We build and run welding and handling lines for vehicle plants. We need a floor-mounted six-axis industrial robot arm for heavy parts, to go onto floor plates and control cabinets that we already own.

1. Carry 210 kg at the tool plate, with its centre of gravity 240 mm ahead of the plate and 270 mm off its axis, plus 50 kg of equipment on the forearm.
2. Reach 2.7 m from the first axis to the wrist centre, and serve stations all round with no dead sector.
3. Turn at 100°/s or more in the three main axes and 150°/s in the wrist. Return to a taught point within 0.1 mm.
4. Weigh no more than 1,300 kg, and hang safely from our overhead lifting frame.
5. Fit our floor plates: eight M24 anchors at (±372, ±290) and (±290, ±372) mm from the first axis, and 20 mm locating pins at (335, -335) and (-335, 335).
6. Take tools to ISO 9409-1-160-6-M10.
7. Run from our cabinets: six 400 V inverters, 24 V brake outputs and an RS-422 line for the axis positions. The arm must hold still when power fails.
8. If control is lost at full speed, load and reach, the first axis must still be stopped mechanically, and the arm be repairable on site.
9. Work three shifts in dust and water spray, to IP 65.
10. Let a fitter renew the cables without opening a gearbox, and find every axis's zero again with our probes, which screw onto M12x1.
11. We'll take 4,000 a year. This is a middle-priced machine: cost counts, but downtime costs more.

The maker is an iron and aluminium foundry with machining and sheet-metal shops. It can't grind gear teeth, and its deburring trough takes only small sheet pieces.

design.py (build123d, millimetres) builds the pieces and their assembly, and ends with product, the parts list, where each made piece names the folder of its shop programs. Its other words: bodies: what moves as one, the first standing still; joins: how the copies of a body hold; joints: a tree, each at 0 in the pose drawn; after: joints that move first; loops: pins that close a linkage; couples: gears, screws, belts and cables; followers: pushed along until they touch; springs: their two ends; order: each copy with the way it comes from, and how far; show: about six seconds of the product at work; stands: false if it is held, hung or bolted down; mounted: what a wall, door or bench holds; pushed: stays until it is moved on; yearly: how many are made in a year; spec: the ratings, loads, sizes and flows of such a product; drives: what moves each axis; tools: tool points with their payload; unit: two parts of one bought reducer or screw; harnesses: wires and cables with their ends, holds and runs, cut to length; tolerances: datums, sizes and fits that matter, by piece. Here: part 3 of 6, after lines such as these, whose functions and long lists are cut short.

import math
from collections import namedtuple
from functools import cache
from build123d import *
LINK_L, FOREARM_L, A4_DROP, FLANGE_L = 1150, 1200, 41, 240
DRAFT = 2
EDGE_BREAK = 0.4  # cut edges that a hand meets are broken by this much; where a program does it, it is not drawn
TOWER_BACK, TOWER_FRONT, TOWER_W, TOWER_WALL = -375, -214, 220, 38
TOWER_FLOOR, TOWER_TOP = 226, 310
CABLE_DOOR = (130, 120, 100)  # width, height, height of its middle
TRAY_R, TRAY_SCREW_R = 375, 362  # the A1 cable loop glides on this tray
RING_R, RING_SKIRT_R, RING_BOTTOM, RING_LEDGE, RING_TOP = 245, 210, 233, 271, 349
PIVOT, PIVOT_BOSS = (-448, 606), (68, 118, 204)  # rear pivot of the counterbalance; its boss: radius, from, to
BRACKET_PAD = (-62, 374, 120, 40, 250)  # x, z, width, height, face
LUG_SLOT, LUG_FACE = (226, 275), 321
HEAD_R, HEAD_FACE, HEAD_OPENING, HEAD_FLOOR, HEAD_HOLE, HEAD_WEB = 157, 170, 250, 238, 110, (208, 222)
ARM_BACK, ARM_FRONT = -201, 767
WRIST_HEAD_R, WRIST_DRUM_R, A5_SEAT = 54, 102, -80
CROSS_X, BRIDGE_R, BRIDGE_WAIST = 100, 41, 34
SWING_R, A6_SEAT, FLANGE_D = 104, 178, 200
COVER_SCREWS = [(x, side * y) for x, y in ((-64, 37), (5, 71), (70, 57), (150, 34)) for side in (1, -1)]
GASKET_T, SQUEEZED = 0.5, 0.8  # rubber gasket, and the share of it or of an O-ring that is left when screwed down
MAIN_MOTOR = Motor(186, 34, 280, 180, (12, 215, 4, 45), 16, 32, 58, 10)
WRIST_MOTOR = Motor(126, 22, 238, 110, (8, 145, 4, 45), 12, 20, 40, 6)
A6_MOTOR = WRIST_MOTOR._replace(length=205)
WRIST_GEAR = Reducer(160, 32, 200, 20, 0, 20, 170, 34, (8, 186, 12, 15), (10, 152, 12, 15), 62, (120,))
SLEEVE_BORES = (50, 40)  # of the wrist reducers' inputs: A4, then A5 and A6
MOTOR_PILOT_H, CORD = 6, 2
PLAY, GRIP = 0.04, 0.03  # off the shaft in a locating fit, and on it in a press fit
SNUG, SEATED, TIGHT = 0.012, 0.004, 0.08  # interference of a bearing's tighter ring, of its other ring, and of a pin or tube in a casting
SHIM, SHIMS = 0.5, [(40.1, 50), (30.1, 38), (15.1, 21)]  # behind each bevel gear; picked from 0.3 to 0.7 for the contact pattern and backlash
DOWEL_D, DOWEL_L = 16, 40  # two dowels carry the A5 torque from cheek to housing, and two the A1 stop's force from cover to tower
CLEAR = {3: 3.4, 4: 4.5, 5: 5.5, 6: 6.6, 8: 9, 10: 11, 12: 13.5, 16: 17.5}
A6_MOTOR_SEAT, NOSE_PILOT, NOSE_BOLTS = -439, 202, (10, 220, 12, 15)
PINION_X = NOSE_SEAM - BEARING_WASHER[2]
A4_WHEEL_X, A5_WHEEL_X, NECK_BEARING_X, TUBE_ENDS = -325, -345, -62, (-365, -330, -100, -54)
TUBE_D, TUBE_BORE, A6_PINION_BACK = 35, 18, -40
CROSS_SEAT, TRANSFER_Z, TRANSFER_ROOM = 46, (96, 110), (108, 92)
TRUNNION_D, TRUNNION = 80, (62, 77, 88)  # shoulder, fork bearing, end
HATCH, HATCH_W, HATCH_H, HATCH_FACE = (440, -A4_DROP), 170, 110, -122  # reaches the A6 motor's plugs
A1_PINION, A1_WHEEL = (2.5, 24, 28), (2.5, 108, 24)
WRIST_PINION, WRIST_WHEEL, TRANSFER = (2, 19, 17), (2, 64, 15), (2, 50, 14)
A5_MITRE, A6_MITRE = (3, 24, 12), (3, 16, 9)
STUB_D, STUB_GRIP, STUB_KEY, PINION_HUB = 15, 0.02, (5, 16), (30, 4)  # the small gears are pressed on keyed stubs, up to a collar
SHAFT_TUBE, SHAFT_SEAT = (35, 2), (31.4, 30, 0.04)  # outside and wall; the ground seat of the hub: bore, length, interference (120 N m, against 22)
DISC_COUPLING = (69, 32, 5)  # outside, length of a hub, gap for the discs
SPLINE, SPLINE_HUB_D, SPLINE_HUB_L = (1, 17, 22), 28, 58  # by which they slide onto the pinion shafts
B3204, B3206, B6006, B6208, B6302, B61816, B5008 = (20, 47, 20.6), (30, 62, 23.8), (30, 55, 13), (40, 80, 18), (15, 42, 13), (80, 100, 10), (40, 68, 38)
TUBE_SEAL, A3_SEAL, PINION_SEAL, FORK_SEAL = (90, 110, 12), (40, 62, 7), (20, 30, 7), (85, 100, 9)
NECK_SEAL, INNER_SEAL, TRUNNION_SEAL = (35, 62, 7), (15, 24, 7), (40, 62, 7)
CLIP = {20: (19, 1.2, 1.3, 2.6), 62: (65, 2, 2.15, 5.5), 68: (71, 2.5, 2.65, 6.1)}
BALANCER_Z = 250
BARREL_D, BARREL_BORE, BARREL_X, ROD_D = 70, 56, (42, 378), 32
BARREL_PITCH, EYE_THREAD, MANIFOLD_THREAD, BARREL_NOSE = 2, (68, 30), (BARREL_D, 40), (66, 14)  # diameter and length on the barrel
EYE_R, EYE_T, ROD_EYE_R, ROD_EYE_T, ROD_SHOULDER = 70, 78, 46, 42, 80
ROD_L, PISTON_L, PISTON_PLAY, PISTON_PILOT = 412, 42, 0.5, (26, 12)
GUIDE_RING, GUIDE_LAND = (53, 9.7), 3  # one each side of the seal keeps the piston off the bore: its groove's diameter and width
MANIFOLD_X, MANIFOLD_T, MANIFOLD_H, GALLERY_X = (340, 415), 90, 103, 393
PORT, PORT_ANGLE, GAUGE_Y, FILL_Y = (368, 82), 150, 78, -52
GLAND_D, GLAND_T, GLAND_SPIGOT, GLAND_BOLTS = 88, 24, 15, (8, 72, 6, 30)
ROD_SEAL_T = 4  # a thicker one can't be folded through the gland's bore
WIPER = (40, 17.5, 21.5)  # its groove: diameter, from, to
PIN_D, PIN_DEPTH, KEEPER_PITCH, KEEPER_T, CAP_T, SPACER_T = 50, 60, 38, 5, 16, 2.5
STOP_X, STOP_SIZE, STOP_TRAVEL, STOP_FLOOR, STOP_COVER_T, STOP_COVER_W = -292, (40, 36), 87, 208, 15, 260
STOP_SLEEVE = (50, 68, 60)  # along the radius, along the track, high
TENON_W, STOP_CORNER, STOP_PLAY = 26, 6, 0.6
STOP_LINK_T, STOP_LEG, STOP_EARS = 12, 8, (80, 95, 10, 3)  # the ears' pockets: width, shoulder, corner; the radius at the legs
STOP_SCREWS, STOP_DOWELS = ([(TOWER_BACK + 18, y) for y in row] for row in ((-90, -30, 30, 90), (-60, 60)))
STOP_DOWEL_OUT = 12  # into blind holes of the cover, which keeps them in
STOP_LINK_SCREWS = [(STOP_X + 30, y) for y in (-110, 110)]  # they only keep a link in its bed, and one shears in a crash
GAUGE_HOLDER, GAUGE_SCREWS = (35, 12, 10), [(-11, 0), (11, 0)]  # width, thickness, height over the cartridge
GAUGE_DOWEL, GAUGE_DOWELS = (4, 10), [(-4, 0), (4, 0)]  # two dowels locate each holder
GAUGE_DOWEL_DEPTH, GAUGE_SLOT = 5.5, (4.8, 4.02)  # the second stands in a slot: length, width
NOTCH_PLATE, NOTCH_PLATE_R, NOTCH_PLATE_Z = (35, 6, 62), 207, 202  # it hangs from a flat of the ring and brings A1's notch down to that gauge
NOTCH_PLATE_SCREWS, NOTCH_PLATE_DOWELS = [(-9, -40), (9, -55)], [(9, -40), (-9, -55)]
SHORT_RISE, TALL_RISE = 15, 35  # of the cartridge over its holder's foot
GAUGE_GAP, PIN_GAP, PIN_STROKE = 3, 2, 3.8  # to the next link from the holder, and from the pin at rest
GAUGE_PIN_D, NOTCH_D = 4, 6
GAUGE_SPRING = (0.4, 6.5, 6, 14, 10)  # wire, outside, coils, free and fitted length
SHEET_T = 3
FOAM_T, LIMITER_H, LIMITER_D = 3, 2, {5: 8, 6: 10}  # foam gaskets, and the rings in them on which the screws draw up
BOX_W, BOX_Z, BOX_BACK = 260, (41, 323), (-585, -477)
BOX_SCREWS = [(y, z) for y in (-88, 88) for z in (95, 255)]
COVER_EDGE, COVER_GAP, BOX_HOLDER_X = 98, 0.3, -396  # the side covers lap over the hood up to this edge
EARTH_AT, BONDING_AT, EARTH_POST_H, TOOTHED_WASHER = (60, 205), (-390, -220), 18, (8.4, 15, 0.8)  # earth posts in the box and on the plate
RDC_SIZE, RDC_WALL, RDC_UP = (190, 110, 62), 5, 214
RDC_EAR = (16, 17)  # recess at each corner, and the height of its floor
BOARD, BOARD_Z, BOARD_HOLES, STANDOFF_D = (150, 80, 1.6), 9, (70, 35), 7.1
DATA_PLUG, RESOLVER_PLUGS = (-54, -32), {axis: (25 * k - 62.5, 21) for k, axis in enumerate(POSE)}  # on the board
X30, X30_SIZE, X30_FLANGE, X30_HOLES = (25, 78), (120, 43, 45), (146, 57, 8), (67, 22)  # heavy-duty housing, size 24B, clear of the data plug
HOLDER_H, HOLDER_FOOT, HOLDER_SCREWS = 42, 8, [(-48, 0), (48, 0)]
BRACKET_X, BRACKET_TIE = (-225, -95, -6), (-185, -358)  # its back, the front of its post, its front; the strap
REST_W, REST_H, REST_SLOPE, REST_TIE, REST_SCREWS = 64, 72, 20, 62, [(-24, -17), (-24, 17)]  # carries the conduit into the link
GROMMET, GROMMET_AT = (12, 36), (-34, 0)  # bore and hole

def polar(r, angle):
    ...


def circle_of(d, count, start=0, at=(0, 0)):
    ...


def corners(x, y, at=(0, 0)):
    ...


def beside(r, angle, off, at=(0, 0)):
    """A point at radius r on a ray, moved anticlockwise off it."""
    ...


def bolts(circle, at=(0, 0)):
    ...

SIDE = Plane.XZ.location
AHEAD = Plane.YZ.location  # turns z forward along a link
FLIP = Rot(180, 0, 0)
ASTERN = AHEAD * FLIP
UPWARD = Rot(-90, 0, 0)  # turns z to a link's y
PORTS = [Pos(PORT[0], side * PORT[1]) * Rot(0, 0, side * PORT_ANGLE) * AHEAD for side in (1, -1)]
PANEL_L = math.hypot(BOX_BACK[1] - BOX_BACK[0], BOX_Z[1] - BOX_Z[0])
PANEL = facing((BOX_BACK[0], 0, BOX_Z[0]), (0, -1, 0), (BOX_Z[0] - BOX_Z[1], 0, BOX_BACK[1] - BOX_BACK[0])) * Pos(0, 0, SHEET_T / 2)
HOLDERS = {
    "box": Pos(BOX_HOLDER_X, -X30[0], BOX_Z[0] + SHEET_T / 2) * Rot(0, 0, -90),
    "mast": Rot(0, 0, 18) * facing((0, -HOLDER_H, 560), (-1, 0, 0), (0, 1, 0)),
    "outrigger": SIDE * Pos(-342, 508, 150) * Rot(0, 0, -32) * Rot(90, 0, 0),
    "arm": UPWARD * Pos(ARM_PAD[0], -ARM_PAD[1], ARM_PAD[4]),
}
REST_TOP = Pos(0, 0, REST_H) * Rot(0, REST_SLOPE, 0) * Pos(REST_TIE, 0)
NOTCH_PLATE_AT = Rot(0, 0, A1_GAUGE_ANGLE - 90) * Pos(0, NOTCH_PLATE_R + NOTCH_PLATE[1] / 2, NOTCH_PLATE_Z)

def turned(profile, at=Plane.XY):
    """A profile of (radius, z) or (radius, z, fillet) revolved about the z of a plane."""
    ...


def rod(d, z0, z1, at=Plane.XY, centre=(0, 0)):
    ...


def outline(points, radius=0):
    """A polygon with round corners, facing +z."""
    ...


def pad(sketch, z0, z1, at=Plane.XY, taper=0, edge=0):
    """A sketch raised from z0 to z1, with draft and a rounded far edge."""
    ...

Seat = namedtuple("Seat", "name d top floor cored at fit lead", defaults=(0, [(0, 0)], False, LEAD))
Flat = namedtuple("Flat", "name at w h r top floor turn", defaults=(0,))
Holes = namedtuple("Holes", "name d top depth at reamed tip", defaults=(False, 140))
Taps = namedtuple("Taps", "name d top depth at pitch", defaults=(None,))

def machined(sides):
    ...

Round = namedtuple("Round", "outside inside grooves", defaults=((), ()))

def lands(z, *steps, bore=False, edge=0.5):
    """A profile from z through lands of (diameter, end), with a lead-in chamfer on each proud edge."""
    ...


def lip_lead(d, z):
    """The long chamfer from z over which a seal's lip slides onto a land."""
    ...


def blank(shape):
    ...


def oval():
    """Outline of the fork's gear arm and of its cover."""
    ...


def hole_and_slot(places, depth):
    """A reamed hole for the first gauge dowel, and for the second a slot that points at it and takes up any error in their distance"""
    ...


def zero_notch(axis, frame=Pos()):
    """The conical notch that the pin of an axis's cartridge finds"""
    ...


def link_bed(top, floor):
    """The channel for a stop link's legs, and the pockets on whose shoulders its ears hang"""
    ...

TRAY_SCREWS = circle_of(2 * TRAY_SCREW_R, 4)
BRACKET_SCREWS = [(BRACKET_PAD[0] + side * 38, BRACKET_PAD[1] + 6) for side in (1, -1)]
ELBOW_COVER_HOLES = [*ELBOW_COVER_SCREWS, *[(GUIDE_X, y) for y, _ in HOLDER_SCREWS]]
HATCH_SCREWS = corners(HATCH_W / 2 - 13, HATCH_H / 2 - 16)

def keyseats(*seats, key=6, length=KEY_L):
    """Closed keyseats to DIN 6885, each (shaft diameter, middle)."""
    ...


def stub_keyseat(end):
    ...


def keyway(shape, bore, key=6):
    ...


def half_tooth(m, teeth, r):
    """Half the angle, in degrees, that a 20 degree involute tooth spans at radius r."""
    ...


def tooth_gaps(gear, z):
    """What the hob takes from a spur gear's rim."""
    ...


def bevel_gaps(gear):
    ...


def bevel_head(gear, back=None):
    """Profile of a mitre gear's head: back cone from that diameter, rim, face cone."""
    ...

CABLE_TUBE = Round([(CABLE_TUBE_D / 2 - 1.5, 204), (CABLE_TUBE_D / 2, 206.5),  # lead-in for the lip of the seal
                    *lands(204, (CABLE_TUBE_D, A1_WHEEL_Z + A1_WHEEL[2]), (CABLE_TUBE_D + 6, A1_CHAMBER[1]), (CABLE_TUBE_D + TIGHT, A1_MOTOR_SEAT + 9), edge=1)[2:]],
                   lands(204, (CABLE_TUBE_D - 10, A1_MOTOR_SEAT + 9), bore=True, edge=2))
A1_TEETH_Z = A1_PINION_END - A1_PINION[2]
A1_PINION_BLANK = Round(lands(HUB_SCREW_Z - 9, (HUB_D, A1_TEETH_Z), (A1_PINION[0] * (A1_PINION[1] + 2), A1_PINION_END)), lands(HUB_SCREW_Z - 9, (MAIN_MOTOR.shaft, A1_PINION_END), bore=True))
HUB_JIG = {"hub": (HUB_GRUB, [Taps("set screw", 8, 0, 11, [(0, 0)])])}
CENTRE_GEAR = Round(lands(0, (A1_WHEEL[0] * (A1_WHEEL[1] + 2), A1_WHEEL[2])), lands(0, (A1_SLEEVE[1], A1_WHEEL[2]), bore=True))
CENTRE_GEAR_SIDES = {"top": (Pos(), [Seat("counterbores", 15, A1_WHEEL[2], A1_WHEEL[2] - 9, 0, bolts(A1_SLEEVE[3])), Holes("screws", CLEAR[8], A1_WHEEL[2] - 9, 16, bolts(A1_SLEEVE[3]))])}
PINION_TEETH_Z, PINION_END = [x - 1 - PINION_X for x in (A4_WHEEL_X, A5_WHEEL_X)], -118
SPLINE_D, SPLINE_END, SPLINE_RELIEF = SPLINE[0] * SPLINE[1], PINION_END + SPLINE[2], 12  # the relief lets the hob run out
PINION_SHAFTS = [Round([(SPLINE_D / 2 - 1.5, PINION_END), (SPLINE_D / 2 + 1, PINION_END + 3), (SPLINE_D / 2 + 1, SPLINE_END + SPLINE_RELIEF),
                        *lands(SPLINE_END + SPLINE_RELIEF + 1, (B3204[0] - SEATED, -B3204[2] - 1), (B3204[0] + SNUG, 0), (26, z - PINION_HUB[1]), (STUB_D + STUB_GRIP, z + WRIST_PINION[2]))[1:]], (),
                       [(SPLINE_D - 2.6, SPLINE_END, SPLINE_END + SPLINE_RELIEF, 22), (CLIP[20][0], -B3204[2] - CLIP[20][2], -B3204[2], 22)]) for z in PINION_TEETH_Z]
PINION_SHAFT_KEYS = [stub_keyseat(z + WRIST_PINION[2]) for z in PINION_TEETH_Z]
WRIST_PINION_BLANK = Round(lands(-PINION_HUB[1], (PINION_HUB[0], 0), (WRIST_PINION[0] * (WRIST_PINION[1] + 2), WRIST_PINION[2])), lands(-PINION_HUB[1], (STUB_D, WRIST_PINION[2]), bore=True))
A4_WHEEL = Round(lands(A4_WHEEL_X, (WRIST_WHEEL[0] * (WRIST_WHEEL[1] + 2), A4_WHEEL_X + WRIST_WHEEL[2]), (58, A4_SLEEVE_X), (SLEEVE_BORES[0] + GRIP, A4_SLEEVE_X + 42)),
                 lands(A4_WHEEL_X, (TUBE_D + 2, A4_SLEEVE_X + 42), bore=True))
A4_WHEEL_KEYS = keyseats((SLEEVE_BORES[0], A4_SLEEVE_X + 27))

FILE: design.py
A5_WHEEL = Round(lands(TUBE_ENDS[0] + B6006[2] + SHIM, (38, A5_WHEEL_X - 5), (44, A5_WHEEL_X), (WRIST_WHEEL[0] * (WRIST_WHEEL[1] + 2), TUBE_ENDS[1])),
                 lands(TUBE_ENDS[0] + B6006[2] + SHIM, (B6006[0], TUBE_ENDS[1]), bore=True))
A5_TUBE = Round([*lands(TUBE_ENDS[0], (B6006[0] + SNUG, TUBE_ENDS[1]), (TUBE_D, TUBE_ENDS[2]))[:3], *lip_lead(TUBE_D, TUBE_ENDS[1]),
                 *lands(TUBE_ENDS[1], (TUBE_D, TUBE_ENDS[2]), (B6006[0] + SNUG, TUBE_ENDS[3]))[2:]],
                lands(TUBE_ENDS[0], (INNER_SEAL[1], TUBE_ENDS[0] + INNER_SEAL[2] + 1), (TUBE_BORE, TUBE_ENDS[3]), bore=True))
A5_TUBE_KEYS = keyseats((B6006[0], TUBE_ENDS[1] - 11), (B6006[0], TUBE_ENDS[3] - 14))
A5_PINION = Round([*lands(TUBE_ENDS[2], (B6208[0] + SEATED, NECK_BEARING_X + SHIM), (50, -50), (56, -45))[:-2], *bevel_head(A5_MITRE, 56)],
                  lands(TUBE_ENDS[2], (B6006[0], A6_PINION_BACK - B6302[2]), (B6302[1] - SEATED, bevel_head(A5_MITRE)[-1][1]), bore=True))
A5_SLEEVE_Z = A5_SEAT + WRIST_GEAR.back
A5_BEVEL = Round([*lands(A5_SLEEVE_Z - 42, (SLEEVE_BORES[1] + GRIP, A5_SLEEVE_Z + SHIM), (56, -45))[:-2], *bevel_head(A5_MITRE, 56)])
A5_BEVEL_KEYS = keyseats((SLEEVE_BORES[1], A5_SLEEVE_Z - 25))
MITRE_BACK, MITRE_FRONT = A6_PINION_BACK + SHIM, bevel_head(A6_MITRE)[-1][1]
MITRE_GEAR = Round([*lands(MITRE_BACK, (PINION_HUB[0], -29), (38, -28))[:-4], *bevel_head(A6_MITRE, 38)], lands(MITRE_BACK, (STUB_D, MITRE_FRONT), bore=True))
MITRE_STUB, MITRE_STUB_KEYS = (STUB_D + STUB_GRIP, MITRE_FRONT), stub_keyseat(MITRE_FRONT)
CROSS_END = TRANSFER_Z[1] - 1
SEAL_SLEEVE = Round(lands(TRUNNION[0], (FORK_SEAL[0], TRUNNION[1]), edge=1), lands(TRUNNION[0], (TRUNNION_D, TRUNNION[1]), bore=True))
CROSS_SHAFT = Round(lands(-CROSS_END, (B3206[0] - SNUG, -CROSS_SEAT - B3206[2] + 1), (B3206[0] + SNUG, SHIM - CROSS_SEAT), (SHIMS[1][1], MITRE_BACK), MITRE_STUB))
CROSS_SHAFT_KEYS = keyseats((B3206[0], 24 - CROSS_END))
CROSS_SHAFT_JIG = {"end": (FLIP, [Taps("end screw", 8, CROSS_END, 15, [(0, 0)])])}
A6_SLEEVE_Z = CROSS_X - A6_SEAT + WRIST_GEAR.back
STUB_SHAFT = Round(lands(A6_SLEEVE_Z - 42, (SLEEVE_BORES[1] + GRIP, A6_SLEEVE_Z + SHIM), (SHIMS[0][1], MITRE_BACK), MITRE_STUB))
STUB_SHAFT_KEYS = keyseats((SLEEVE_BORES[1], A6_SLEEVE_Z - 25))
TRANSFER_HUB_Z = CROSS_SEAT + B3206[2]
TRANSFER_GEAR = Round([*lip_lead(TRUNNION_SEAL[0], TRANSFER_HUB_Z), *lands(TRANSFER_HUB_Z, (TRUNNION_SEAL[0], TRANSFER_Z[0]), (TRANSFER[0] * (TRANSFER[1] + 2), TRANSFER_Z[1]))[2:]],
                      lands(TRANSFER_HUB_Z, (B3206[0], TRANSFER_Z[1]), bore=True))
SHAFT_BORE = SHAFT_TUBE[0] - 2 * SHAFT_TUBE[1]
DISC_COUPLING_X = ARM_BACK - FOREARM_L + WRIST_MOTOR.reach + DISC_COUPLING[2] / 2
SHAFT_START, SHAFT_END = DISC_COUPLING_X + DISC_COUPLING[2] / 2, PINION_X + SPLINE_END + 4 - SPLINE_HUB_L
SPLINE_BORE = SPLINE_D - SPLINE[0]
SPLINE_HUB = Round(lands(-SHAFT_SEAT[1], (SHAFT_SEAT[0] + SHAFT_SEAT[2], 0), (SHAFT_TUBE[0], 4), (SPLINE_HUB_D, SPLINE_HUB_L)),
                   [*lands(-SHAFT_SEAT[1], (22, SPLINE_HUB_L - SPLINE[2] - 6), (SPLINE_BORE, SPLINE_HUB_L), bore=True)[:-2],
                    (SPLINE_BORE / 2, SPLINE_HUB_L - 5), (SPLINE_BORE / 2 + 4, SPLINE_HUB_L)])  # its funnel finds the pinion shaft
A6_SHAFT_X = (A6_MOTOR_SEAT + A6_MOTOR.reach + 2, MITRE_FRONT + 8)
A6_SHAFT, A6_KEY = Round(lands(A6_SHAFT_X[0], (B6302[0] - PLAY, A6_PINION_BACK - B6302[2] - 1), (B6302[0] + SNUG, A6_SHAFT_X[1]), edge=1.2)), STUB_KEY[0]  # it slides into its coupling
A6_SHAFT_KEYS = keyseats((B6302[0], A6_SHAFT_X[0] + 15), (B6302[0], A6_SHAFT_X[1] - 12), key=A6_KEY)


def spline_bore():
    """Outline of the broach that cuts the hub's involute spline."""
    m, teeth, _ = SPLINE
    radii = [SPLINE_BORE / 2 + m * h for h in (-0.1, 0.5, 1.1, 1.7)]
    return [polar(r, 360 * k / teeth + side * (half_tooth(m, teeth, r) + math.degrees(GRIP / r))) for k in range(teeth) for side in (-1, 1) for r in radii[::-side]]


def make_cable_tube():
    with BuildPart() as tube:
        add(blank(CABLE_TUBE))
    return tube.part


def make_seal_sleeve():
    with BuildPart() as sleeve:
        add(blank(SEAL_SLEEVE))
    return sleeve.part


def make_a1_pinion():
    with BuildPart() as pinion:
        add(blank(A1_PINION_BLANK))
        add([*tooth_gaps(A1_PINION, A1_TEETH_Z), keyway(A1_PINION_BLANK, MAIN_MOTOR.shaft, MAIN_MOTOR.key), *machined(HUB_JIG)], mode=Mode.SUBTRACT)
    return pinion.part


def make_centre_gear():
    with BuildPart() as gear:
        add(blank(CENTRE_GEAR))
        add([*tooth_gaps(A1_WHEEL, 0), *machined(CENTRE_GEAR_SIDES)], mode=Mode.SUBTRACT)
    return gear.part


def pinion_shaft(k):
    with BuildPart() as shaft:
        add(blank(PINION_SHAFTS[k]))
        add([*machined(PINION_SHAFT_KEYS[k]), *tooth_gaps(SPLINE, PINION_END)], mode=Mode.SUBTRACT)
    return shaft.part


def make_pinion_shaft():
    return pinion_shaft(0)


def make_short_pinion_shaft():
    return pinion_shaft(1)


def make_wrist_pinion():
    with BuildPart() as pinion:
        add(blank(WRIST_PINION_BLANK))
        add([*tooth_gaps(WRIST_PINION, 0), keyway(WRIST_PINION_BLANK, STUB_D, STUB_KEY[0])], mode=Mode.SUBTRACT)
    return pinion.part


def make_a4_wheel():
    with BuildPart() as wheel:
        add(blank(A4_WHEEL))
        add([*tooth_gaps(WRIST_WHEEL, A4_WHEEL_X), *machined(A4_WHEEL_KEYS)], mode=Mode.SUBTRACT)
    return wheel.part


def make_a5_wheel():
    with BuildPart() as wheel:
        add(blank(A5_WHEEL))
        add([*tooth_gaps(WRIST_WHEEL, A5_WHEEL_X), keyway(A5_WHEEL, B6006[0])], mode=Mode.SUBTRACT)
    return wheel.part


def make_a5_tube():
    with BuildPart() as tube:
        add(blank(A5_TUBE))
        add(machined(A5_TUBE_KEYS), mode=Mode.SUBTRACT)
    return tube.part


def make_a5_pinion():
    with BuildPart() as pinion:
        add(blank(A5_PINION))
        add([*bevel_gaps(A5_MITRE), keyway(A5_PINION, B6006[0])], mode=Mode.SUBTRACT)
    return pinion.part


def make_a5_bevel():
    with BuildPart() as bevel:
        add(blank(A5_BEVEL))
        add([*bevel_gaps(A5_MITRE), *machined(A5_BEVEL_KEYS)], mode=Mode.SUBTRACT)
    return bevel.part


def make_mitre_gear():
    with BuildPart() as gear:
        add(blank(MITRE_GEAR))
        add([*bevel_gaps(A6_MITRE), keyway(MITRE_GEAR, STUB_D, STUB_KEY[0])], mode=Mode.SUBTRACT)
    return gear.part


def make_cross_shaft():
    with BuildPart() as shaft:
        add(blank(CROSS_SHAFT))
        add(machined(CROSS_SHAFT_KEYS | MITRE_STUB_KEYS | CROSS_SHAFT_JIG), mode=Mode.SUBTRACT)
    return shaft.part


def make_stub_shaft():
    with BuildPart() as shaft:
        add(blank(STUB_SHAFT))
        add(machined(STUB_SHAFT_KEYS | MITRE_STUB_KEYS), mode=Mode.SUBTRACT)
    return shaft.part


def make_transfer_gear():
    with BuildPart() as gear:
        add(blank(TRANSFER_GEAR))
        add([*tooth_gaps(TRANSFER, TRANSFER_Z[0]), keyway(TRANSFER_GEAR, B3206[0])], mode=Mode.SUBTRACT)
    return gear.part


def make_drive_shaft():
    with BuildPart() as shaft:
        with BuildSketch(Plane.XY.offset(SHAFT_START)):
            Circle(SHAFT_TUBE[0] / 2)
            Circle(SHAFT_BORE / 2, mode=Mode.SUBTRACT)
        extrude(amount=SHAFT_END - SHAFT_START)
        add(rod(SHAFT_SEAT[0], SHAFT_END - SHAFT_SEAT[1] - 2, SHAFT_END), mode=Mode.SUBTRACT)
    return shaft.part


def make_spline_hub():
    with BuildPart() as hub:
        add(blank(SPLINE_HUB))
        extrude(outline(spline_bore()), amount=SPLINE_HUB_L, mode=Mode.SUBTRACT)
    return hub.part


def make_a6_shaft():
    with BuildPart() as shaft:
        add(blank(A6_SHAFT))
        add(machined(A6_SHAFT_KEYS), mode=Mode.SUBTRACT)
    return shaft.part


# Tool flange to ISO 9409-1-160-6-M10
A6_OUT = A6_SEAT + WRIST_GEAR.out_h
TOOL_FLANGE = Round(lands(A6_OUT - 4, (FLANGE_D, FLANGE_L), edge=1), (), [(FLANGE_D - 6, FLANGE_L - 16, FLANGE_L - 10, FLANGE_D + 2)])
FLANGE_SIDES = {
    "front": (Pos(), [
        Seat("tool pilot", 100, FLANGE_L, FLANGE_L - 8, fit=True),
        Seat("counterbores", 18, FLANGE_L, FLANGE_L - 11, 0, bolts(WRIST_GEAR.out_bolts)),
        Holes("A6 carrier screws", CLEAR[10], FLANGE_L - 11, 22, bolts(WRIST_GEAR.out_bolts)),
        Taps("tool screws", 10, FLANGE_L, 16, circle_of(160, 6, 30)),
        Holes("tool dowel", 10, FLANGE_L, 12, [(80, 0)], True)]),
    "back": (FLIP, [Seat("A6 carrier pilot", WRIST_GEAR.out, 4 - A6_OUT, -A6_OUT, fit=True)]),
}
FLANGE_JIG = zero_notch("A6")


def make_tool_flange():
    with BuildPart() as flange:
        add(blank(TOOL_FLANGE))
        add(machined(FLANGE_SIDES | FLANGE_JIG), mode=Mode.SUBTRACT)
    return flange.part


# A gauge cartridge stands on its holder at z = 0: M10x1 below, and M12x1 for the probe or its cap above
CARTRIDGE_L, CARTRIDGE_HEX, CARTRIDGE_TOP, SPRING_SEAT = 9, (14, 3, 8), 17, 3  # the hexagon: across flats, from, to
CARTRIDGE = Round(lands(-CARTRIDGE_L, (10, 0), (16, CARTRIDGE_HEX[2]), (12, CARTRIDGE_TOP), edge=0.7), (), [(8.4, -2, 0, 11), (10.4, CARTRIDGE_HEX[2], CARTRIDGE_HEX[2] + 2, 13)])
CARTRIDGE_SIDES = {"top": (Pos(), [Seat("spring room", 7.5, CARTRIDGE_TOP, SPRING_SEAT), Holes("pin guide", GAUGE_PIN_D, SPRING_SEAT, SPRING_SEAT + CARTRIDGE_L + 1, [(0, 0)], True)])}
GAUGE_CLIP = (3.2, 7, 0.6)  # DIN 6799: groove, outside, thickness
PIN_TIP, PIN_HEAD = PIN_GAP - GAUGE_GAP - GAUGE_HOLDER[1], SPRING_SEAT + GAUGE_SPRING[4]
GAUGE_PIN = Round([(0.4, PIN_TIP), *lands(PIN_TIP + 1.4, (GAUGE_PIN_D - PLAY, PIN_HEAD), (7, PIN_HEAD + 3), edge=0.2)[1:]], (),
                  [(GAUGE_CLIP[0], -CARTRIDGE_L - GAUGE_CLIP[2], 0.05 - CARTRIDGE_L, 5)])


def hexagon(across):
    with BuildSketch() as flat:
        RegularPolygon(across / 2, 6, major_radius=False)
    return flat.sketch


def make_gauge_cartridge():
    across, low, high = CARTRIDGE_HEX
    with BuildPart() as cartridge:
        add(blank(CARTRIDGE))
        with BuildSketch(Plane.XY.offset(low)):
            Circle(across)
            add(hexagon(across), mode=Mode.SUBTRACT)
        extrude(amount=high - low, mode=Mode.SUBTRACT)
        add(machined(CARTRIDGE_SIDES), mode=Mode.SUBTRACT)
    return cartridge.part


def make_gauge_pin():
    with BuildPart() as pin:
        add(blank(GAUGE_PIN))
    return pin.part


def make_gauge_spring():
    wire, outside, _, _, fitted = GAUGE_SPRING
    with BuildPart() as spring:
        with BuildSketch():
            Circle(outside / 2)
            Circle(outside / 2 - wire, mode=Mode.SUBTRACT)
        extrude(amount=fitted)
    return spring.part


def gauge_holder_jig(rise):
    _, thick, over = GAUGE_HOLDER
    return {"face": (Pos(0, thick / 2, rise) * UPWARD, [Taps("gauge cartridge", 10, 0, thick + 2, [(0, 0)], 1)]),
            "top": (Pos(), [Holes("screws", CLEAR[5], rise + over, rise + over + 1, GAUGE_SCREWS)])}


GAUGE_HOLDER_SIDES = {"foot": (FLIP, hole_and_slot([(x, -y) for x, y in GAUGE_DOWELS], GAUGE_DOWEL_DEPTH))}


def gauge_holder(rise):
    wide, thick, over = GAUGE_HOLDER
    with BuildPart() as holder:
        with BuildSketch():
            Rectangle(wide, thick)
        extrude(amount=rise + over)
        add(machined(GAUGE_HOLDER_SIDES | gauge_holder_jig(rise)), mode=Mode.SUBTRACT)
    return holder.part


def make_short_gauge_holder():
    return gauge_holder(SHORT_RISE)


def make_tall_gauge_holder():
    return gauge_holder(TALL_RISE)


NOTCH_PLATE_SIDES = {"face": (Pos(0, NOTCH_PLATE[1] / 2) * UPWARD, [
    Holes("screws", CLEAR[5], 0, NOTCH_PLATE[1] + 1, NOTCH_PLATE_SCREWS), *hole_and_slot(NOTCH_PLATE_DOWELS, NOTCH_PLATE[1] + 1)])}
NOTCH_PLATE_JIG = zero_notch("A1", NOTCH_PLATE_AT)


def make_notch_plate():
    wide, thick, high = NOTCH_PLATE
    with BuildPart() as plate:
        with BuildSketch():
            Rectangle(wide, thick)
        extrude(amount=high)
        add(machined(NOTCH_PLATE_SIDES | NOTCH_PLATE_JIG), mode=Mode.SUBTRACT)
    return plate.part


# Counterbalance. Oil on the rod's side of the piston is pressed through the manifold into both accumulators.
# Filled to 173 bar with A2 at -140, it rises to 221 bar at -5 (274 when hot and fast) and there takes 7.3 kN m off the drive.
# Overfilled, or with its gas lost, it blows a bursting disc at 350 bar, which points at the floor.
ROD_THREAD = (24, 2, 30)  # diameter, pitch, length
THREAD_RELIEF, BARREL_RING_X = 2 * BARREL_PITCH, BARREL_X[1] - BARREL_NOSE[1] / 2
BARREL_STEPS = (BARREL_X[0] + EYE_THREAD[1], BARREL_X[1] - BARREL_NOSE[1])

BARREL = Round(lands(BARREL_X[0], (EYE_THREAD[0], BARREL_STEPS[0]), (BARREL_D, BARREL_STEPS[1]), (BARREL_NOSE[0] - PLAY, BARREL_X[1]), edge=1), lands(BARREL_X[0], (BARREL_BORE, BARREL_X[1]), bore=True, edge=1.5),
               [(EYE_THREAD[0] - 3, BARREL_STEPS[0] - THREAD_RELIEF, BARREL_STEPS[0], EYE_THREAD[0] + 0.2),
                (BARREL_NOSE[0] - 1.6 * CORD, BARREL_RING_X - 0.7 * CORD, BARREL_RING_X + 0.7 * CORD, BARREL_NOSE[0] + 1)])
# Turned sockets for the barrel: the mouth's place, the thread, its depth with the relief, and the bore and depth for the O-ring
Socket = namedtuple("Socket", "place d deep seal", defaults=(None,))
EYE_SOCKET = Socket(AHEAD * Pos(0, 0, EYE_R), EYE_THREAD[0], EYE_R - BARREL_X[0])
MANIFOLD_SOCKET = Socket(ASTERN * Pos(0, 0, -MANIFOLD_X[0]), MANIFOLD_THREAD[0], BARREL_STEPS[1] + BARREL_PITCH - MANIFOLD_X[0], (BARREL_NOSE[0], BARREL_X[1] + BARREL_PITCH - MANIFOLD_X[0]))
PILOT_END, PISTON_RING_Z = -ROD_L - PISTON_PILOT[1], -ROD_L - PISTON_PILOT[1] / 2  # an O-ring on the pilot keeps the oil out of the piston's thread
PISTON_ROD = Round(lands(PILOT_END - ROD_THREAD[2], (ROD_THREAD[0], PILOT_END), (PISTON_PILOT[0] - PLAY, -ROD_L), (ROD_D - PLAY, 0), (ROD_THREAD[0], ROD_THREAD[2]), edge=1.2), (),
                   [(21, PILOT_END - 4, PILOT_END, 25), (PISTON_PILOT[0] - 1.6 * CORD, PISTON_RING_Z - 0.7 * CORD, PISTON_RING_Z + 0.7 * CORD, PISTON_PILOT[0] + 1), (21, 0, 4, 25)])
PISTON = Round(lands(-PISTON_L, (BARREL_BORE - PISTON_PLAY, 0), edge=1), lands(-PISTON_L, (ROD_THREAD[0], -PISTON_PILOT[1] - 1), (PISTON_PILOT[0], 0), bore=True, edge=0.8),
               [(BARREL_BORE - 10, -PISTON_L / 2 - 4, -PISTON_L / 2 + 4, BARREL_BORE + 1),
                *[(GUIDE_RING[0], z, z + GUIDE_RING[1], BARREL_BORE + 1) for z in (GUIDE_LAND - PISTON_L, -GUIDE_LAND - GUIDE_RING[1])]])
GLAND = Round(lands(-GLAND_SPIGOT, (BARREL_BORE - PLAY, 0), (GLAND_D, GLAND_T), edge=1), lands(-GLAND_SPIGOT, (ROD_D, WIPER[1]), (ROD_D + 4, GLAND_T), bore=True, edge=1),
              [(BARREL_BORE - 3.2, -9.4, -6.6, BARREL_BORE + 1), (ROD_D + 2 * ROD_SEAL_T, 4, 12, ROD_D - 1), (*WIPER, ROD_D - 1)])
GLAND_JIG = {"front": (Pos(), [Holes("gland screws", CLEAR[8], GLAND_T, GLAND_T + 1, bolts(GLAND_BOLTS))])}
BEARING_FACE = B5008[2] / 2
CAP_SCREWS = [(0, -11), (0, 11)]
PIVOT_PIN = Round(lands(PIVOT_BOSS[2] - PIN_DEPTH - BALANCER_Z, (PIN_D + TIGHT, -BEARING_FACE), (B5008[0] + SNUG, BEARING_FACE - 0.5), edge=1))
PIVOT_PIN_JIG = {"end": (Pos(), [Taps("cap screws", 8, BEARING_FACE - 0.5, 16, CAP_SCREWS)])}
PIVOT_CAP = Round(lands(BEARING_FACE, (50, BEARING_FACE + CAP_T), edge=1))
PIVOT_CAP_JIG = {"top": (Pos(), [Holes("cap screws", CLEAR[8], BEARING_FACE + CAP_T, CAP_T + 1, CAP_SCREWS)])}
ROD_PIN = Round(lands(-BEARING_FACE - 24, (B5008[0] - SNUG, BEARING_FACE), (PIN_D - PLAY, LUG_FACE - BALANCER_Z), edge=1))
ROD_PIN_JIG = {"end": (Pos(), [Taps("keeper screw", 10, LUG_FACE - BALANCER_Z, 19, [(0, 0)])])}
CYLINDER_EYE = Round(lands(-EYE_T / 2, (2 * EYE_R, EYE_T / 2), edge=3), lands(-EYE_T / 2, (60, -BEARING_FACE), (B5008[1], EYE_T / 2), bore=True, edge=1),
                     [(CLIP[68][0], BEARING_FACE, BEARING_FACE + CLIP[68][2], B5008[1] - 1)])
BREATHER_AT, VENT_Y = (34, 54), -24  # the room behind the piston breathes through a filter under the eye
CYLINDER_EYE_SIDES = {"front": (AHEAD, [Seat("floor of the barrel socket", BARREL_BORE, EYE_R + 1, BARREL_X[0])]),
                      "bottom": (UPWARD * FLIP, [Flat("breather face", (BREATHER_AT[0] + 6, 0), 30, 18, 9, EYE_R - 4, BREATHER_AT[1])])}
CYLINDER_EYE_JIG = {"vent": (AHEAD, [Holes("vent behind the piston", 3, BARREL_X[0], BARREL_X[0] - BREATHER_AT[0] + 1, [(VENT_Y, 0)], tip=118)]),
                    "breather": (UPWARD * FLIP, [Taps("breather", 8, BREATHER_AT[1], 8, [(BREATHER_AT[0], 0)], 1), Holes("vent", 3, BREATHER_AT[1], BREATHER_AT[1] + VENT_Y + 1, [(BREATHER_AT[0], 0)], tip=118)])}
ROD_EYE_SIDES = {
    "face": (Pos(), [Seat("way for the pin", 60, ROD_EYE_T / 2, -ROD_EYE_T / 2 - 1), Seat("bearing", B5008[1] - GRIP, ROD_EYE_T / 2, -BEARING_FACE, 60, fit=True)]),
    "shank": (ASTERN, [Taps("rod", ROD_THREAD[0], ROD_SHOULDER, ROD_THREAD[2] + 3, [(0, 0)], ROD_THREAD[1])]),
}
MANIFOLD_SIDES = {
    "face": (Pos(), [Holes("passages", 6, MANIFOLD_T / 2, MANIFOLD_T / 2, [(GALLERY_X, GAUGE_Y), (GALLERY_X, FILL_Y)]),
                     Taps("gauge", 12, MANIFOLD_T / 2, 14, [(GALLERY_X, GAUGE_Y)], 1.5), Taps("fill valve", 16, MANIFOLD_T / 2, 15, [(GALLERY_X, FILL_Y)], 1.5)]),
    "front": (AHEAD, [Seat("bore", BARREL_BORE, MANIFOLD_X[1], MANIFOLD_X[0] - 1, fit=True), Taps("gland screws", 8, MANIFOLD_X[1], 19, bolts(GLAND_BOLTS))]),
    **{name: (place, [Holes("gallery", 8, MANIFOLD_H, MANIFOLD_H - 24, [(GALLERY_X, 0)]), Taps("plug", 16, MANIFOLD_H, 14, [(GALLERY_X, 0)], 1.5)])
       for name, place in (("top", UPWARD), ("bottom", UPWARD * FLIP))},
}
MANIFOLD_JIG = {f"port {k}": (place, [Holes("port", 8, 0, 30, [(0, 0)]), Taps("accumulator", 18, 0, 14, [(0, 0)], 1.5)]) for k, place in enumerate(PORTS)}


def barrel_socket(socket):
    r, floor = socket.d / 2, -socket.deep
    profile = [(0, 1), (r, 1), (r, floor + THREAD_RELIEF), (r + 0.3, floor + THREAD_RELIEF), (r + 0.3, floor)]
    if socket.seal:
        bore, deep = socket.seal
        profile += [(r - BARREL_PITCH / 2, floor), (bore / 2, floor - 2), (bore / 2, -deep)]
    return turned([*profile, (0, profile[-1][1])], socket.place)


def make_barrel():
    with BuildPart() as barrel:
        add(blank(BARREL))
    return barrel.part


def make_piston_rod():
    with BuildPart() as piston_rod:
        add(blank(PISTON_ROD))
    return piston_rod.part


def make_piston():
    with BuildPart() as piston:
        add(blank(PISTON))
    return piston.part


def make_gland():
    with BuildPart() as gland:
        add(blank(GLAND))
        add(machined(GLAND_JIG), mode=Mode.SUBTRACT)
    return gland.part


def make_pivot_pin():
    with BuildPart() as pin:
        add(blank(PIVOT_PIN))
        add(machined(PIVOT_PIN_JIG), mode=Mode.SUBTRACT)
    return pin.part


def make_pivot_cap():
    with BuildPart() as cap:
        add(blank(PIVOT_CAP))
        add(machined(PIVOT_CAP_JIG), mode=Mode.SUBTRACT)
    return cap.part


def make_rod_pin():
    with BuildPart() as pin:
        add(blank(ROD_PIN))
        add(machined(ROD_PIN_JIG), mode=Mode.SUBTRACT)
    return pin.part


def make_cylinder_eye():
    with BuildPart() as eye:
        add(blank(CYLINDER_EYE))
        add([barrel_socket(EYE_SOCKET), *machined(CYLINDER_EYE_SIDES | CYLINDER_EYE_JIG)], mode=Mode.SUBTRACT)
    return eye.part


def rod_eye_outline():
    with BuildSketch() as flat:
        with BuildLine():
            crown = CenterArc((0, 0), ROD_EYE_R, -110, 220)
            Polyline(crown @ 1, (-ROD_SHOULDER, ROD_D / 2 + 1), (-ROD_SHOULDER, -ROD_D / 2 - 1), crown @ 0)
        make_face()
    return flat.sketch


def make_rod_eye():
    with BuildPart() as eye:
        extrude(rod_eye_outline(), amount=ROD_EYE_T / 2, both=True)
        add(machined(ROD_EYE_SIDES), mode=Mode.SUBTRACT)
    return eye.part


def manifold_outline():
    lean = math.tan(math.radians(180 - PORT_ANGLE))
    half = [(MANIFOLD_X[1], MANIFOLD_H), (PORT[0] + (MANIFOLD_H - PORT[1]) * lean, MANIFOLD_H), (PORT[0] - 26 * lean, PORT[1] - 26), (MANIFOLD_X[0], MANIFOLD_T / 2)]
    with BuildSketch() as flat:
        Polygon(*half, *[(x, -y) for x, y in half[::-1]], align=None)
        fillet(flat.vertices().filter_by_position(Axis.X, MANIFOLD_X[0] + 1, PORT[0]), 12)
        fillet(flat.vertices().group_by(Axis.X)[-1], 8)
    return flat.sketch


def make_manifold():
    with BuildPart() as manifold:
        extrude(manifold_outline(), amount=MANIFOLD_T / 2, both=True)
        add([barrel_socket(MANIFOLD_SOCKET), *machined(MANIFOLD_SIDES | MANIFOLD_JIG)], mode=Mode.SUBTRACT)
    return manifold.part


STOP_H, TENON_L = TOWER_TOP - STOP_FLOOR - 2 * STOP_LINK_T - STOP_PLAY, STOP_LINK_T - STOP_PLAY


def stop_outline(width):
    return outline(corners((width - STOP_PLAY) / 2, STOP_SIZE[1] / 2), STOP_CORNER)


def make_trailing_stop():
    with BuildPart() as stop:
        extrude(stop_outline(STOP_SIZE[0]), amount=STOP_H)
        add(pad(stop_outline(TENON_W), -TENON_L, STOP_H + TENON_L))
    return stop.part


def make_stop_sleeve():
    wide, long, high = STOP_SLEEVE
    with BuildPart() as sleeve:
        extrude(outline(corners(wide / 2, long / 2), 8), amount=high / 2, both=True, taper=1)
        with BuildSketch():
            add(stop_outline(STOP_SIZE[0]))
            offset(amount=-0.3)  # it is stretched onto the bar
        extrude(amount=high / 2, both=True, mode=Mode.SUBTRACT)
    return sleeve.part


@cache
def stop_cover_outside():
    plan = outline([(x, side * STOP_COVER_W / 2) for side in (1, -1) for x in (TOWER_BACK, -RING_R - 3.5)[::side]], 3)
    with BuildPart() as cover:
        add(pad(plan, STOP_COVER_T + 2, -STOP_LINK_T, taper=DRAFT))
        add(pad(outline(corners(TOWER_WALL, STOP_COVER_W, (TOWER_BACK, 0))), -STOP_LINK_T, -2, taper=DRAFT), mode=Mode.SUBTRACT)
    return cover.part


STOP_COVER_SIDES = {
    "top": (Pos(), [Flat("face", ((TOWER_BACK - RING_R) / 2, 0), 150, STOP_COVER_W + 70, 32, STOP_COVER_T + 3, STOP_COVER_T)]),
    "underside": (FLIP, [Flat("joint face", (TOWER_BACK, 0), 2 * TOWER_WALL + 4, STOP_COVER_W + 70, 32, STOP_LINK_T, 0), *link_bed(STOP_LINK_T, 0),
                         Seat("dowels", DOWEL_D, 0, -STOP_DOWEL_OUT - 0.3, 0, STOP_DOWELS, fit=True, lead=0)]),
}
STOP_COVER_JIG = {"holes": (Pos(), [
    Holes("screws", CLEAR[12], STOP_COVER_T, STOP_COVER_T + 1, STOP_SCREWS),
    Taps("stop link screws", 5, STOP_COVER_T, STOP_COVER_T + 2, STOP_LINK_SCREWS)])}


def make_stop_cover():
    with BuildPart() as cover:
        add(stop_cover_outside())
        add(machined(STOP_COVER_SIDES | STOP_COVER_JIG), mode=Mode.SUBTRACT)
    return cover.part


# Flat and bent sheet
def stop_link_flat():
    wide, shoulder, corner, root = STOP_EARS
    leg, ear, hook = TENON_W / 2 + STOP_LEG, (wide - STOP_PLAY) / 2, shoulder + STOP_PLAY / 2
    quarter = [(leg, hook), (ear, hook), (ear, STOP_COVER_W / 2)]
    with BuildSketch() as flat:
        Polygon(*[(i * x, j * y) for i, j in corners(1, 1) for x, y in quarter[::i * j]], align=None)
        for at, radius in zip(quarter, (root, corner, root)):
            fillet([flat.vertices().sort_by_distance((x, y, 0))[0] for x, y in corners(*at)], radius)
        RectangleRounded(TENON_W, STOP_SIZE[1] + 2 * STOP_TRAVEL, STOP_CORNER, mode=Mode.SUBTRACT)
    return Pos(STOP_X, 0) * flat.sketch


STOP_LINK_JIG = {"top": (Pos(), [Holes("screws", CLEAR[5], STOP_LINK_T, STOP_LINK_T + 1, STOP_LINK_SCREWS)])}


def make_stop_link():
    with BuildPart() as link:
        extrude(stop_link_flat(), amount=STOP_LINK_T)
        add(machined(STOP_LINK_JIG), mode=Mode.SUBTRACT)
    return link.part


def make_cable_tray():
    with BuildPart() as tray:
        with BuildSketch():
            Circle(TRAY_R)
            with Locations(*TRAY_SCREWS):
                Circle(CLEAR[6] / 2, mode=Mode.SUBTRACT)
        extrude(amount=SHEET_T)
    return tray.part


def make_elbow_cover():
    with BuildPart() as cover:
        with BuildSketch():
            Circle(HEAD_OPENING / 2 - 3)
            with Locations(*ELBOW_COVER_HOLES):
                Circle(CLEAR[8] / 2, mode=Mode.SUBTRACT)
        extrude(amount=SHEET_T)
    return cover.part


def make_keeper():
    with BuildPart() as keeper:
        with BuildSketch():
            with Locations((KEEPER_PITCH / 2 - 5, 0)):
                SlotOverall(80, 38)
            with Locations((0, 0), (KEEPER_PITCH, 0)):
                Circle(CLEAR[10] / 2, mode=Mode.SUBTRACT)
        extrude(amount=KEEPER_T)
    return keeper.part


def make_hatch():
    with BuildPart() as hatch:
        with BuildSketch():
            RectangleRounded(HATCH_W - 6, HATCH_H - 6, 17)
            with Locations(*HATCH_SCREWS):
                Circle(CLEAR[6] / 2, mode=Mode.SUBTRACT)
            with Locations(GROMMET_AT):
                Circle(GROMMET[1] / 2, mode=Mode.SUBTRACT)
        extrude(amount=SHEET_T)
    return hatch.part


def make_hatch_gasket():
    with BuildPart() as gasket:
        with BuildSketch():
            RectangleRounded(HATCH_W - 6, HATCH_H - 6, 17)
            RectangleRounded(HATCH_W - 40, HATCH_H - 28, 20, mode=Mode.SUBTRACT)
            with Locations(*HATCH_SCREWS):
                Circle(LIMITER_D[6] / 2, mode=Mode.SUBTRACT)
        extrude(amount=FOAM_T)
    return gasket.part


def make_cover_gasket():
    with BuildPart() as gasket:
        with BuildSketch():
            add(oval())
            with Locations((CROSS_X / 2, 0)):
                SlotCenterToCenter(CROSS_X, TRANSFER_ROOM[0] - 12, mode=Mode.SUBTRACT)
            with Locations(*COVER_SCREWS):
                Circle(CLEAR[6] / 2, mode=Mode.SUBTRACT)
        extrude(amount=GASKET_T, dir=(0, 0, 1))
    return gasket.part


def folded(path, z0, z1):
    """Sheet whose middle follows a path in the xy plane, with an inside bend radius of one thickness."""
    with BuildPart() as sheet:
        with BuildSketch():
            with BuildLine():
                FilletPolyline(*path, radius=1.5 * SHEET_T)
                offset(amount=SHEET_T / 2)
            make_face()
            for end, before in ((path[0], path[1]), (path[-1], path[-2])):
                with Locations(Pos(*end) * Rot(0, 0, math.degrees(math.atan2(end[1] - before[1], end[0] - before[0])))):
                    Rectangle(SHEET_T, 2 * SHEET_T, align=(Align.MIN, Align.CENTER), mode=Mode.SUBTRACT)
        extrude(amount=z1 - z0, dir=(0, 0, 1))
    return Pos(0, 0, z0) * sheet.part


# The box's frame is drawn from the side, x forward and y up; its side covers from above, z up the slope. They come off without disturbing a cable.
LIP = 36 / PANEL_L
BOX_CORNERS = list(zip(BOX_BACK, BOX_Z))
BOX_PATH = [tuple(a + (b - a) * LIP for a, b in zip(*BOX_CORNERS)), BOX_CORNERS[0], (TOWER_BACK - SHEET_T / 2, BOX_Z[0]), (TOWER_BACK - SHEET_T / 2, BOX_Z[1]), BOX_CORNERS[1],
            tuple(b + (a - b) * LIP for a, b in zip(*BOX_CORNERS))]
HOOD_SCREWS = [(x, y) for x in (0, -108, 108) for y in (24, PANEL_L - 22)]  # the last four also hold the side covers
CLINCH = {5: (6.4, 8.7, 2), 6: (8.7, 11, 4)}  # nuts: hole, body, height
RDC_SCREWS = corners(RDC_SIZE[0] / 2 - 9, RDC_SIZE[1] / 2 - 9)
BRACKET_PATH = [(-BRACKET_PAD[4] - SHEET_T / 2, 394), (-BRACKET_PAD[4] - SHEET_T / 2, 356), (-326, 356), (-326, 450), (-384, 450)]  # y, z


def make_box_frame():
    with BuildPart() as frame:
        add(folded(BOX_PATH, -BOX_W / 2, BOX_W / 2))
        with BuildSketch(Plane((TOWER_BACK, 0, 0), (0, 0, 1), (-1, 0, 0))):
            with Locations((0, CABLE_DOOR[2] + 6)):
                RectangleRounded(CABLE_DOOR[0], CABLE_DOOR[1] - 12, 20)
            with Locations(*BOX_SCREWS, EARTH_AT):
                Circle(CLEAR[8] / 2)
        extrude(amount=SHEET_T, mode=Mode.SUBTRACT)
        with BuildSketch(Plane(SIDE.inverse() * HOLDERS["box"])):
            with Locations(*HOLDER_SCREWS):
                Circle(CLEAR[8] / 2)
        extrude(amount=-SHEET_T, mode=Mode.SUBTRACT)
        with BuildSketch(Plane(SIDE.inverse() * PANEL)):
            with Locations(*HOOD_SCREWS):
                Circle(CLINCH[6][0] / 2)
        extrude(amount=-SHEET_T, mode=Mode.SUBTRACT)
    return frame.part


def make_box_hood():
    with BuildPart() as hood:
        with BuildSketch():
            with Locations((0, PANEL_L / 2 + 0.5)):
                Rectangle(BOX_W - 2 * SHEET_T, PANEL_L - 5)
            with Locations(*HOOD_SCREWS):
                Circle(CLEAR[6] / 2, mode=Mode.SUBTRACT)
            with Locations(X30):
                RectangleRounded(X30_SIZE[0] + 1, X30_SIZE[1] + 1, 4, mode=Mode.SUBTRACT)
                with Locations(*corners(*X30_HOLES)):
                    Circle(CLEAR[4] / 2, mode=Mode.SUBTRACT)
            with Locations((0, RDC_UP)):
                for places, d in ((RESOLVER_PLUGS.values(), 16.2), (corners(*BOARD_HOLES), STANDOFF_D), (RDC_SCREWS, CLINCH[5][0])):
                    with Locations(*places):
                        Circle(d / 2, mode=Mode.SUBTRACT)
        extrude(amount=SHEET_T)
    return hood.part


def box_cover_path(side):
    x = BOX_W / 2 + COVER_GAP + SHEET_T / 2
    return [(side * COVER_EDGE, -1.5 * SHEET_T), (side * x, -1.5 * SHEET_T), (side * x, 192)]


def box_cover(side):
    flank = outline([(BOX_BACK[0] - 20, BOX_Z[0] - 1), (TOWER_BACK - 1, BOX_Z[0] - 1), (TOWER_BACK - 1, BOX_Z[1] + 1), (BOX_BACK[0] - 20, BOX_Z[1] + 1)], 5)
    with BuildPart() as cover:
        add(folded(box_cover_path(side), 0, PANEL_L + 40))
        add(pad(flank, -BOX_W, BOX_W, (PANEL * UPWARD).inverse() * SIDE), mode=Mode.INTERSECT)
        # square ends at the bend
        add(pad(outline(corners(BOX_W, 7)), -10, 3), mode=Mode.SUBTRACT)
        add(pad(outline(corners(BOX_W, 7)), PANEL_L - 3, PANEL_L + 20), mode=Mode.SUBTRACT)
        add([rod(CLEAR[6], SHEET_T, 2 * SHEET_T, UPWARD.inverse(), at) for at in HOOD_SCREWS], mode=Mode.SUBTRACT)
    return cover.part


def edges_broken(sheet):
    """The covers are too long for the tumbler: their cut edges are broken at the bench, on both sides"""
    with BuildPart() as cover:
        add(sheet)
        skins = [face for face in cover.faces() if not any(math.isclose(edge.length, SHEET_T, abs_tol=1e-4) for edge in face.edges())]
        chamfer([edge for edge in cover.edges() if sum(edge in face.edges() for face in skins) == 1], EDGE_BREAK)
    return cover.part


def make_left_box_cover():
    return edges_broken(box_cover(-1))


def make_right_box_cover():
    return edges_broken(box_cover(1))


def make_conduit_bracket():
    """Drawn from the front: x across the column, y up, z forward."""
    with BuildPart() as bracket:
        add(folded(BRACKET_PATH, BRACKET_X[0], BRACKET_X[2]))
        add(pad(outline(corners(60, 200, (-360, 400))), BRACKET_X[1], 0), mode=Mode.SUBTRACT)
        add(pad(outline(corners(30, 200, (-245, 400))), BRACKET_X[0], 2 * BRACKET_PAD[0] - BRACKET_X[2]), mode=Mode.SUBTRACT)
        add([rod(CLEAR[10], -BRACKET_PAD[4] - SHEET_T, -BRACKET_PAD[4], AHEAD, (z, x)) for x, z in BRACKET_SCREWS], mode=Mode.SUBTRACT)
        with Locations(*[(BRACKET_TIE[1] + side * 12, BRACKET_PATH[-1][1], BRACKET_TIE[0]) for side in (1, -1)]):
            Box(5, 2 * SHEET_T, 14, mode=Mode.SUBTRACT)  # slots for the strap
    return bracket.part


REST_PATH = [(-38, SHEET_T / 2), (0, SHEET_T / 2), (0, REST_H), beside(REST_TIE + 18, -REST_SLOPE, 0, (0, REST_H))]


def make_conduit_rest():
    """Drawn from the side: x along the link, y away from its foot."""
    with BuildPart() as rest:
        add(folded(REST_PATH, -REST_W / 2, REST_W / 2))
        add([rod(CLEAR[8], 0, SHEET_T, UPWARD, at) for at in REST_SCREWS], mode=Mode.SUBTRACT)
        with Locations(*[UPWARD * REST_TOP * Pos(0, side * 12) for side in (1, -1)]):
            Box(14, 5, 2 * SHEET_T, mode=Mode.SUBTRACT)  # slots for the strap
    return rest.part


X31_AT, X31_FACE = (-63, 32), RDC_SIZE[1] / 2 - 1
RDC_SIDES = {
    "rim": (FLIP, [
        Flat("sealing face", (0, 0), 280, 150, 40, 2, 0),
        Holes("box screws", CLEAR[5], 0, RDC_EAR[1] + 1, RDC_SCREWS)]),
    "lower wall": (UPWARD * FLIP, [Seat("socket face", 24, RDC_SIZE[1] / 2 + 1, X31_FACE, 0, [X31_AT]), Taps("data socket", 16, X31_FACE, 9, [X31_AT], 1.5)]),
}


def rdc_outside():
    w, h, high = RDC_SIZE
    with BuildPart() as hull:
        add(pad(outline(corners(w / 2, h / 2), 12), -2, high, taper=DRAFT, edge=6))
        add(pad(outline(corners(14, 3, (X31_AT[0], 2 - h / 2)), 2), -2, X31_AT[1] + 13, taper=1))  # boss for the data socket
        add([pad(outline(corners(RDC_EAR[0], RDC_EAR[0], at), 3), high + 1, RDC_EAR[1], taper=DRAFT) for at in corners(w / 2, h / 2)], mode=Mode.SUBTRACT)
    return hull.part


@cache
def rdc_casting():
    (w, h, high), ear = RDC_SIZE, RDC_EAR[0] - 3.5
    with BuildPart() as box:
        add(rdc_outside())
        for z, less in ((-2, 0), (high - RDC_WALL, 2)):
            a, b = w / 2 - RDC_WALL - less, h / 2 - RDC_WALL - less
            post = [(a, b - ear), (a - ear, b - ear), (a - ear, b)]
            with BuildSketch(Plane.XY.offset(z)):
                add(outline([(i * u, j * v) for i, j in corners(1, 1) for u, v in post[::i * j]], 4))
        loft(ruled=True, mode=Mode.SUBTRACT)
    return box.part


def make_board_box():
    with BuildPart() as box:
        add(rdc_casting())
        add(machined(RDC_SIDES), mode=Mode.SUBTRACT)
    return box.part


def make_box_gasket():
    w, h, _ = RDC_SIZE
    with BuildPart() as gasket:
        with BuildSketch():
            RectangleRounded(w, h, 12)
            RectangleRounded(w - 16, h - 16, 22, mode=Mode.SUBTRACT)
            with Locations(*RDC_SCREWS):
                Circle(LIMITER_D[5] / 2, mode=Mode.SUBTRACT)
        extrude(amount=FOAM_T)
    return gasket.part


def make_converter_board():
    with BuildPart() as board:
        with BuildSketch():
            Rectangle(*BOARD[:2])
            with Locations(*corners(*BOARD_HOLES)):
                Circle(2.15, mode=Mode.SUBTRACT)
        extrude(amount=BOARD[2])
    return board.part


# Bought parts
CAP_HEAD = {3: (5.5, 2.5), 4: (7, 3), 5: (8.5, 4), 6: (10, 5), 8: (13, 6), 10: (16, 8), 12: (18, 10), 16: (24, 14)}  # ISO 4762: head, key
HEX_HEAD = {8: (13, 5.3), 10: (16, 6.4)}  # ISO 4017: across flats, height


@cache
def make_screw(standard, d, length):
    with BuildPart() as screw:
        shank = [(0, -length), (d / 2 - 0.5, -length), (d / 2, 0.5 - length), (d / 2, 0)]
        if standard == "ISO4762":
            head, key = CAP_HEAD[d]
            add(turned([*shank, (head / 2, 0), (head / 2, 0.9 * d), (0.44 * head, d), (0, d)]))
            with BuildSketch(Plane.XY.offset(d)):
                RegularPolygon(key / 2, 6, major_radius=False)
            extrude(amount=-0.55 * d, mode=Mode.SUBTRACT)
        else:
            add(turned([*shank, (0, 0)]))
            with BuildSketch():
                RegularPolygon(HEX_HEAD[d][0] / 2, 6, major_radius=False)
            extrude(amount=HEX_HEAD[d][1])
    return screw.part


def motor_sockets(motor):
    """Threads and mouths of a motor's power and resolver sockets, with z out."""
    if motor is A6_MOTOR:
        return [(23, Pos(side * 22, 12, -motor.length - 22) * FLIP) for side in (1, -1)]
    power, apart = (40, 28) if motor is MAIN_MOTOR else (23, 22)
    return [(d, Pos(motor.square / 2 + 26, y, 52 - motor.length) * Rot(0, 90, 0)) for d, y in ((power, apart), (23, -apart))]
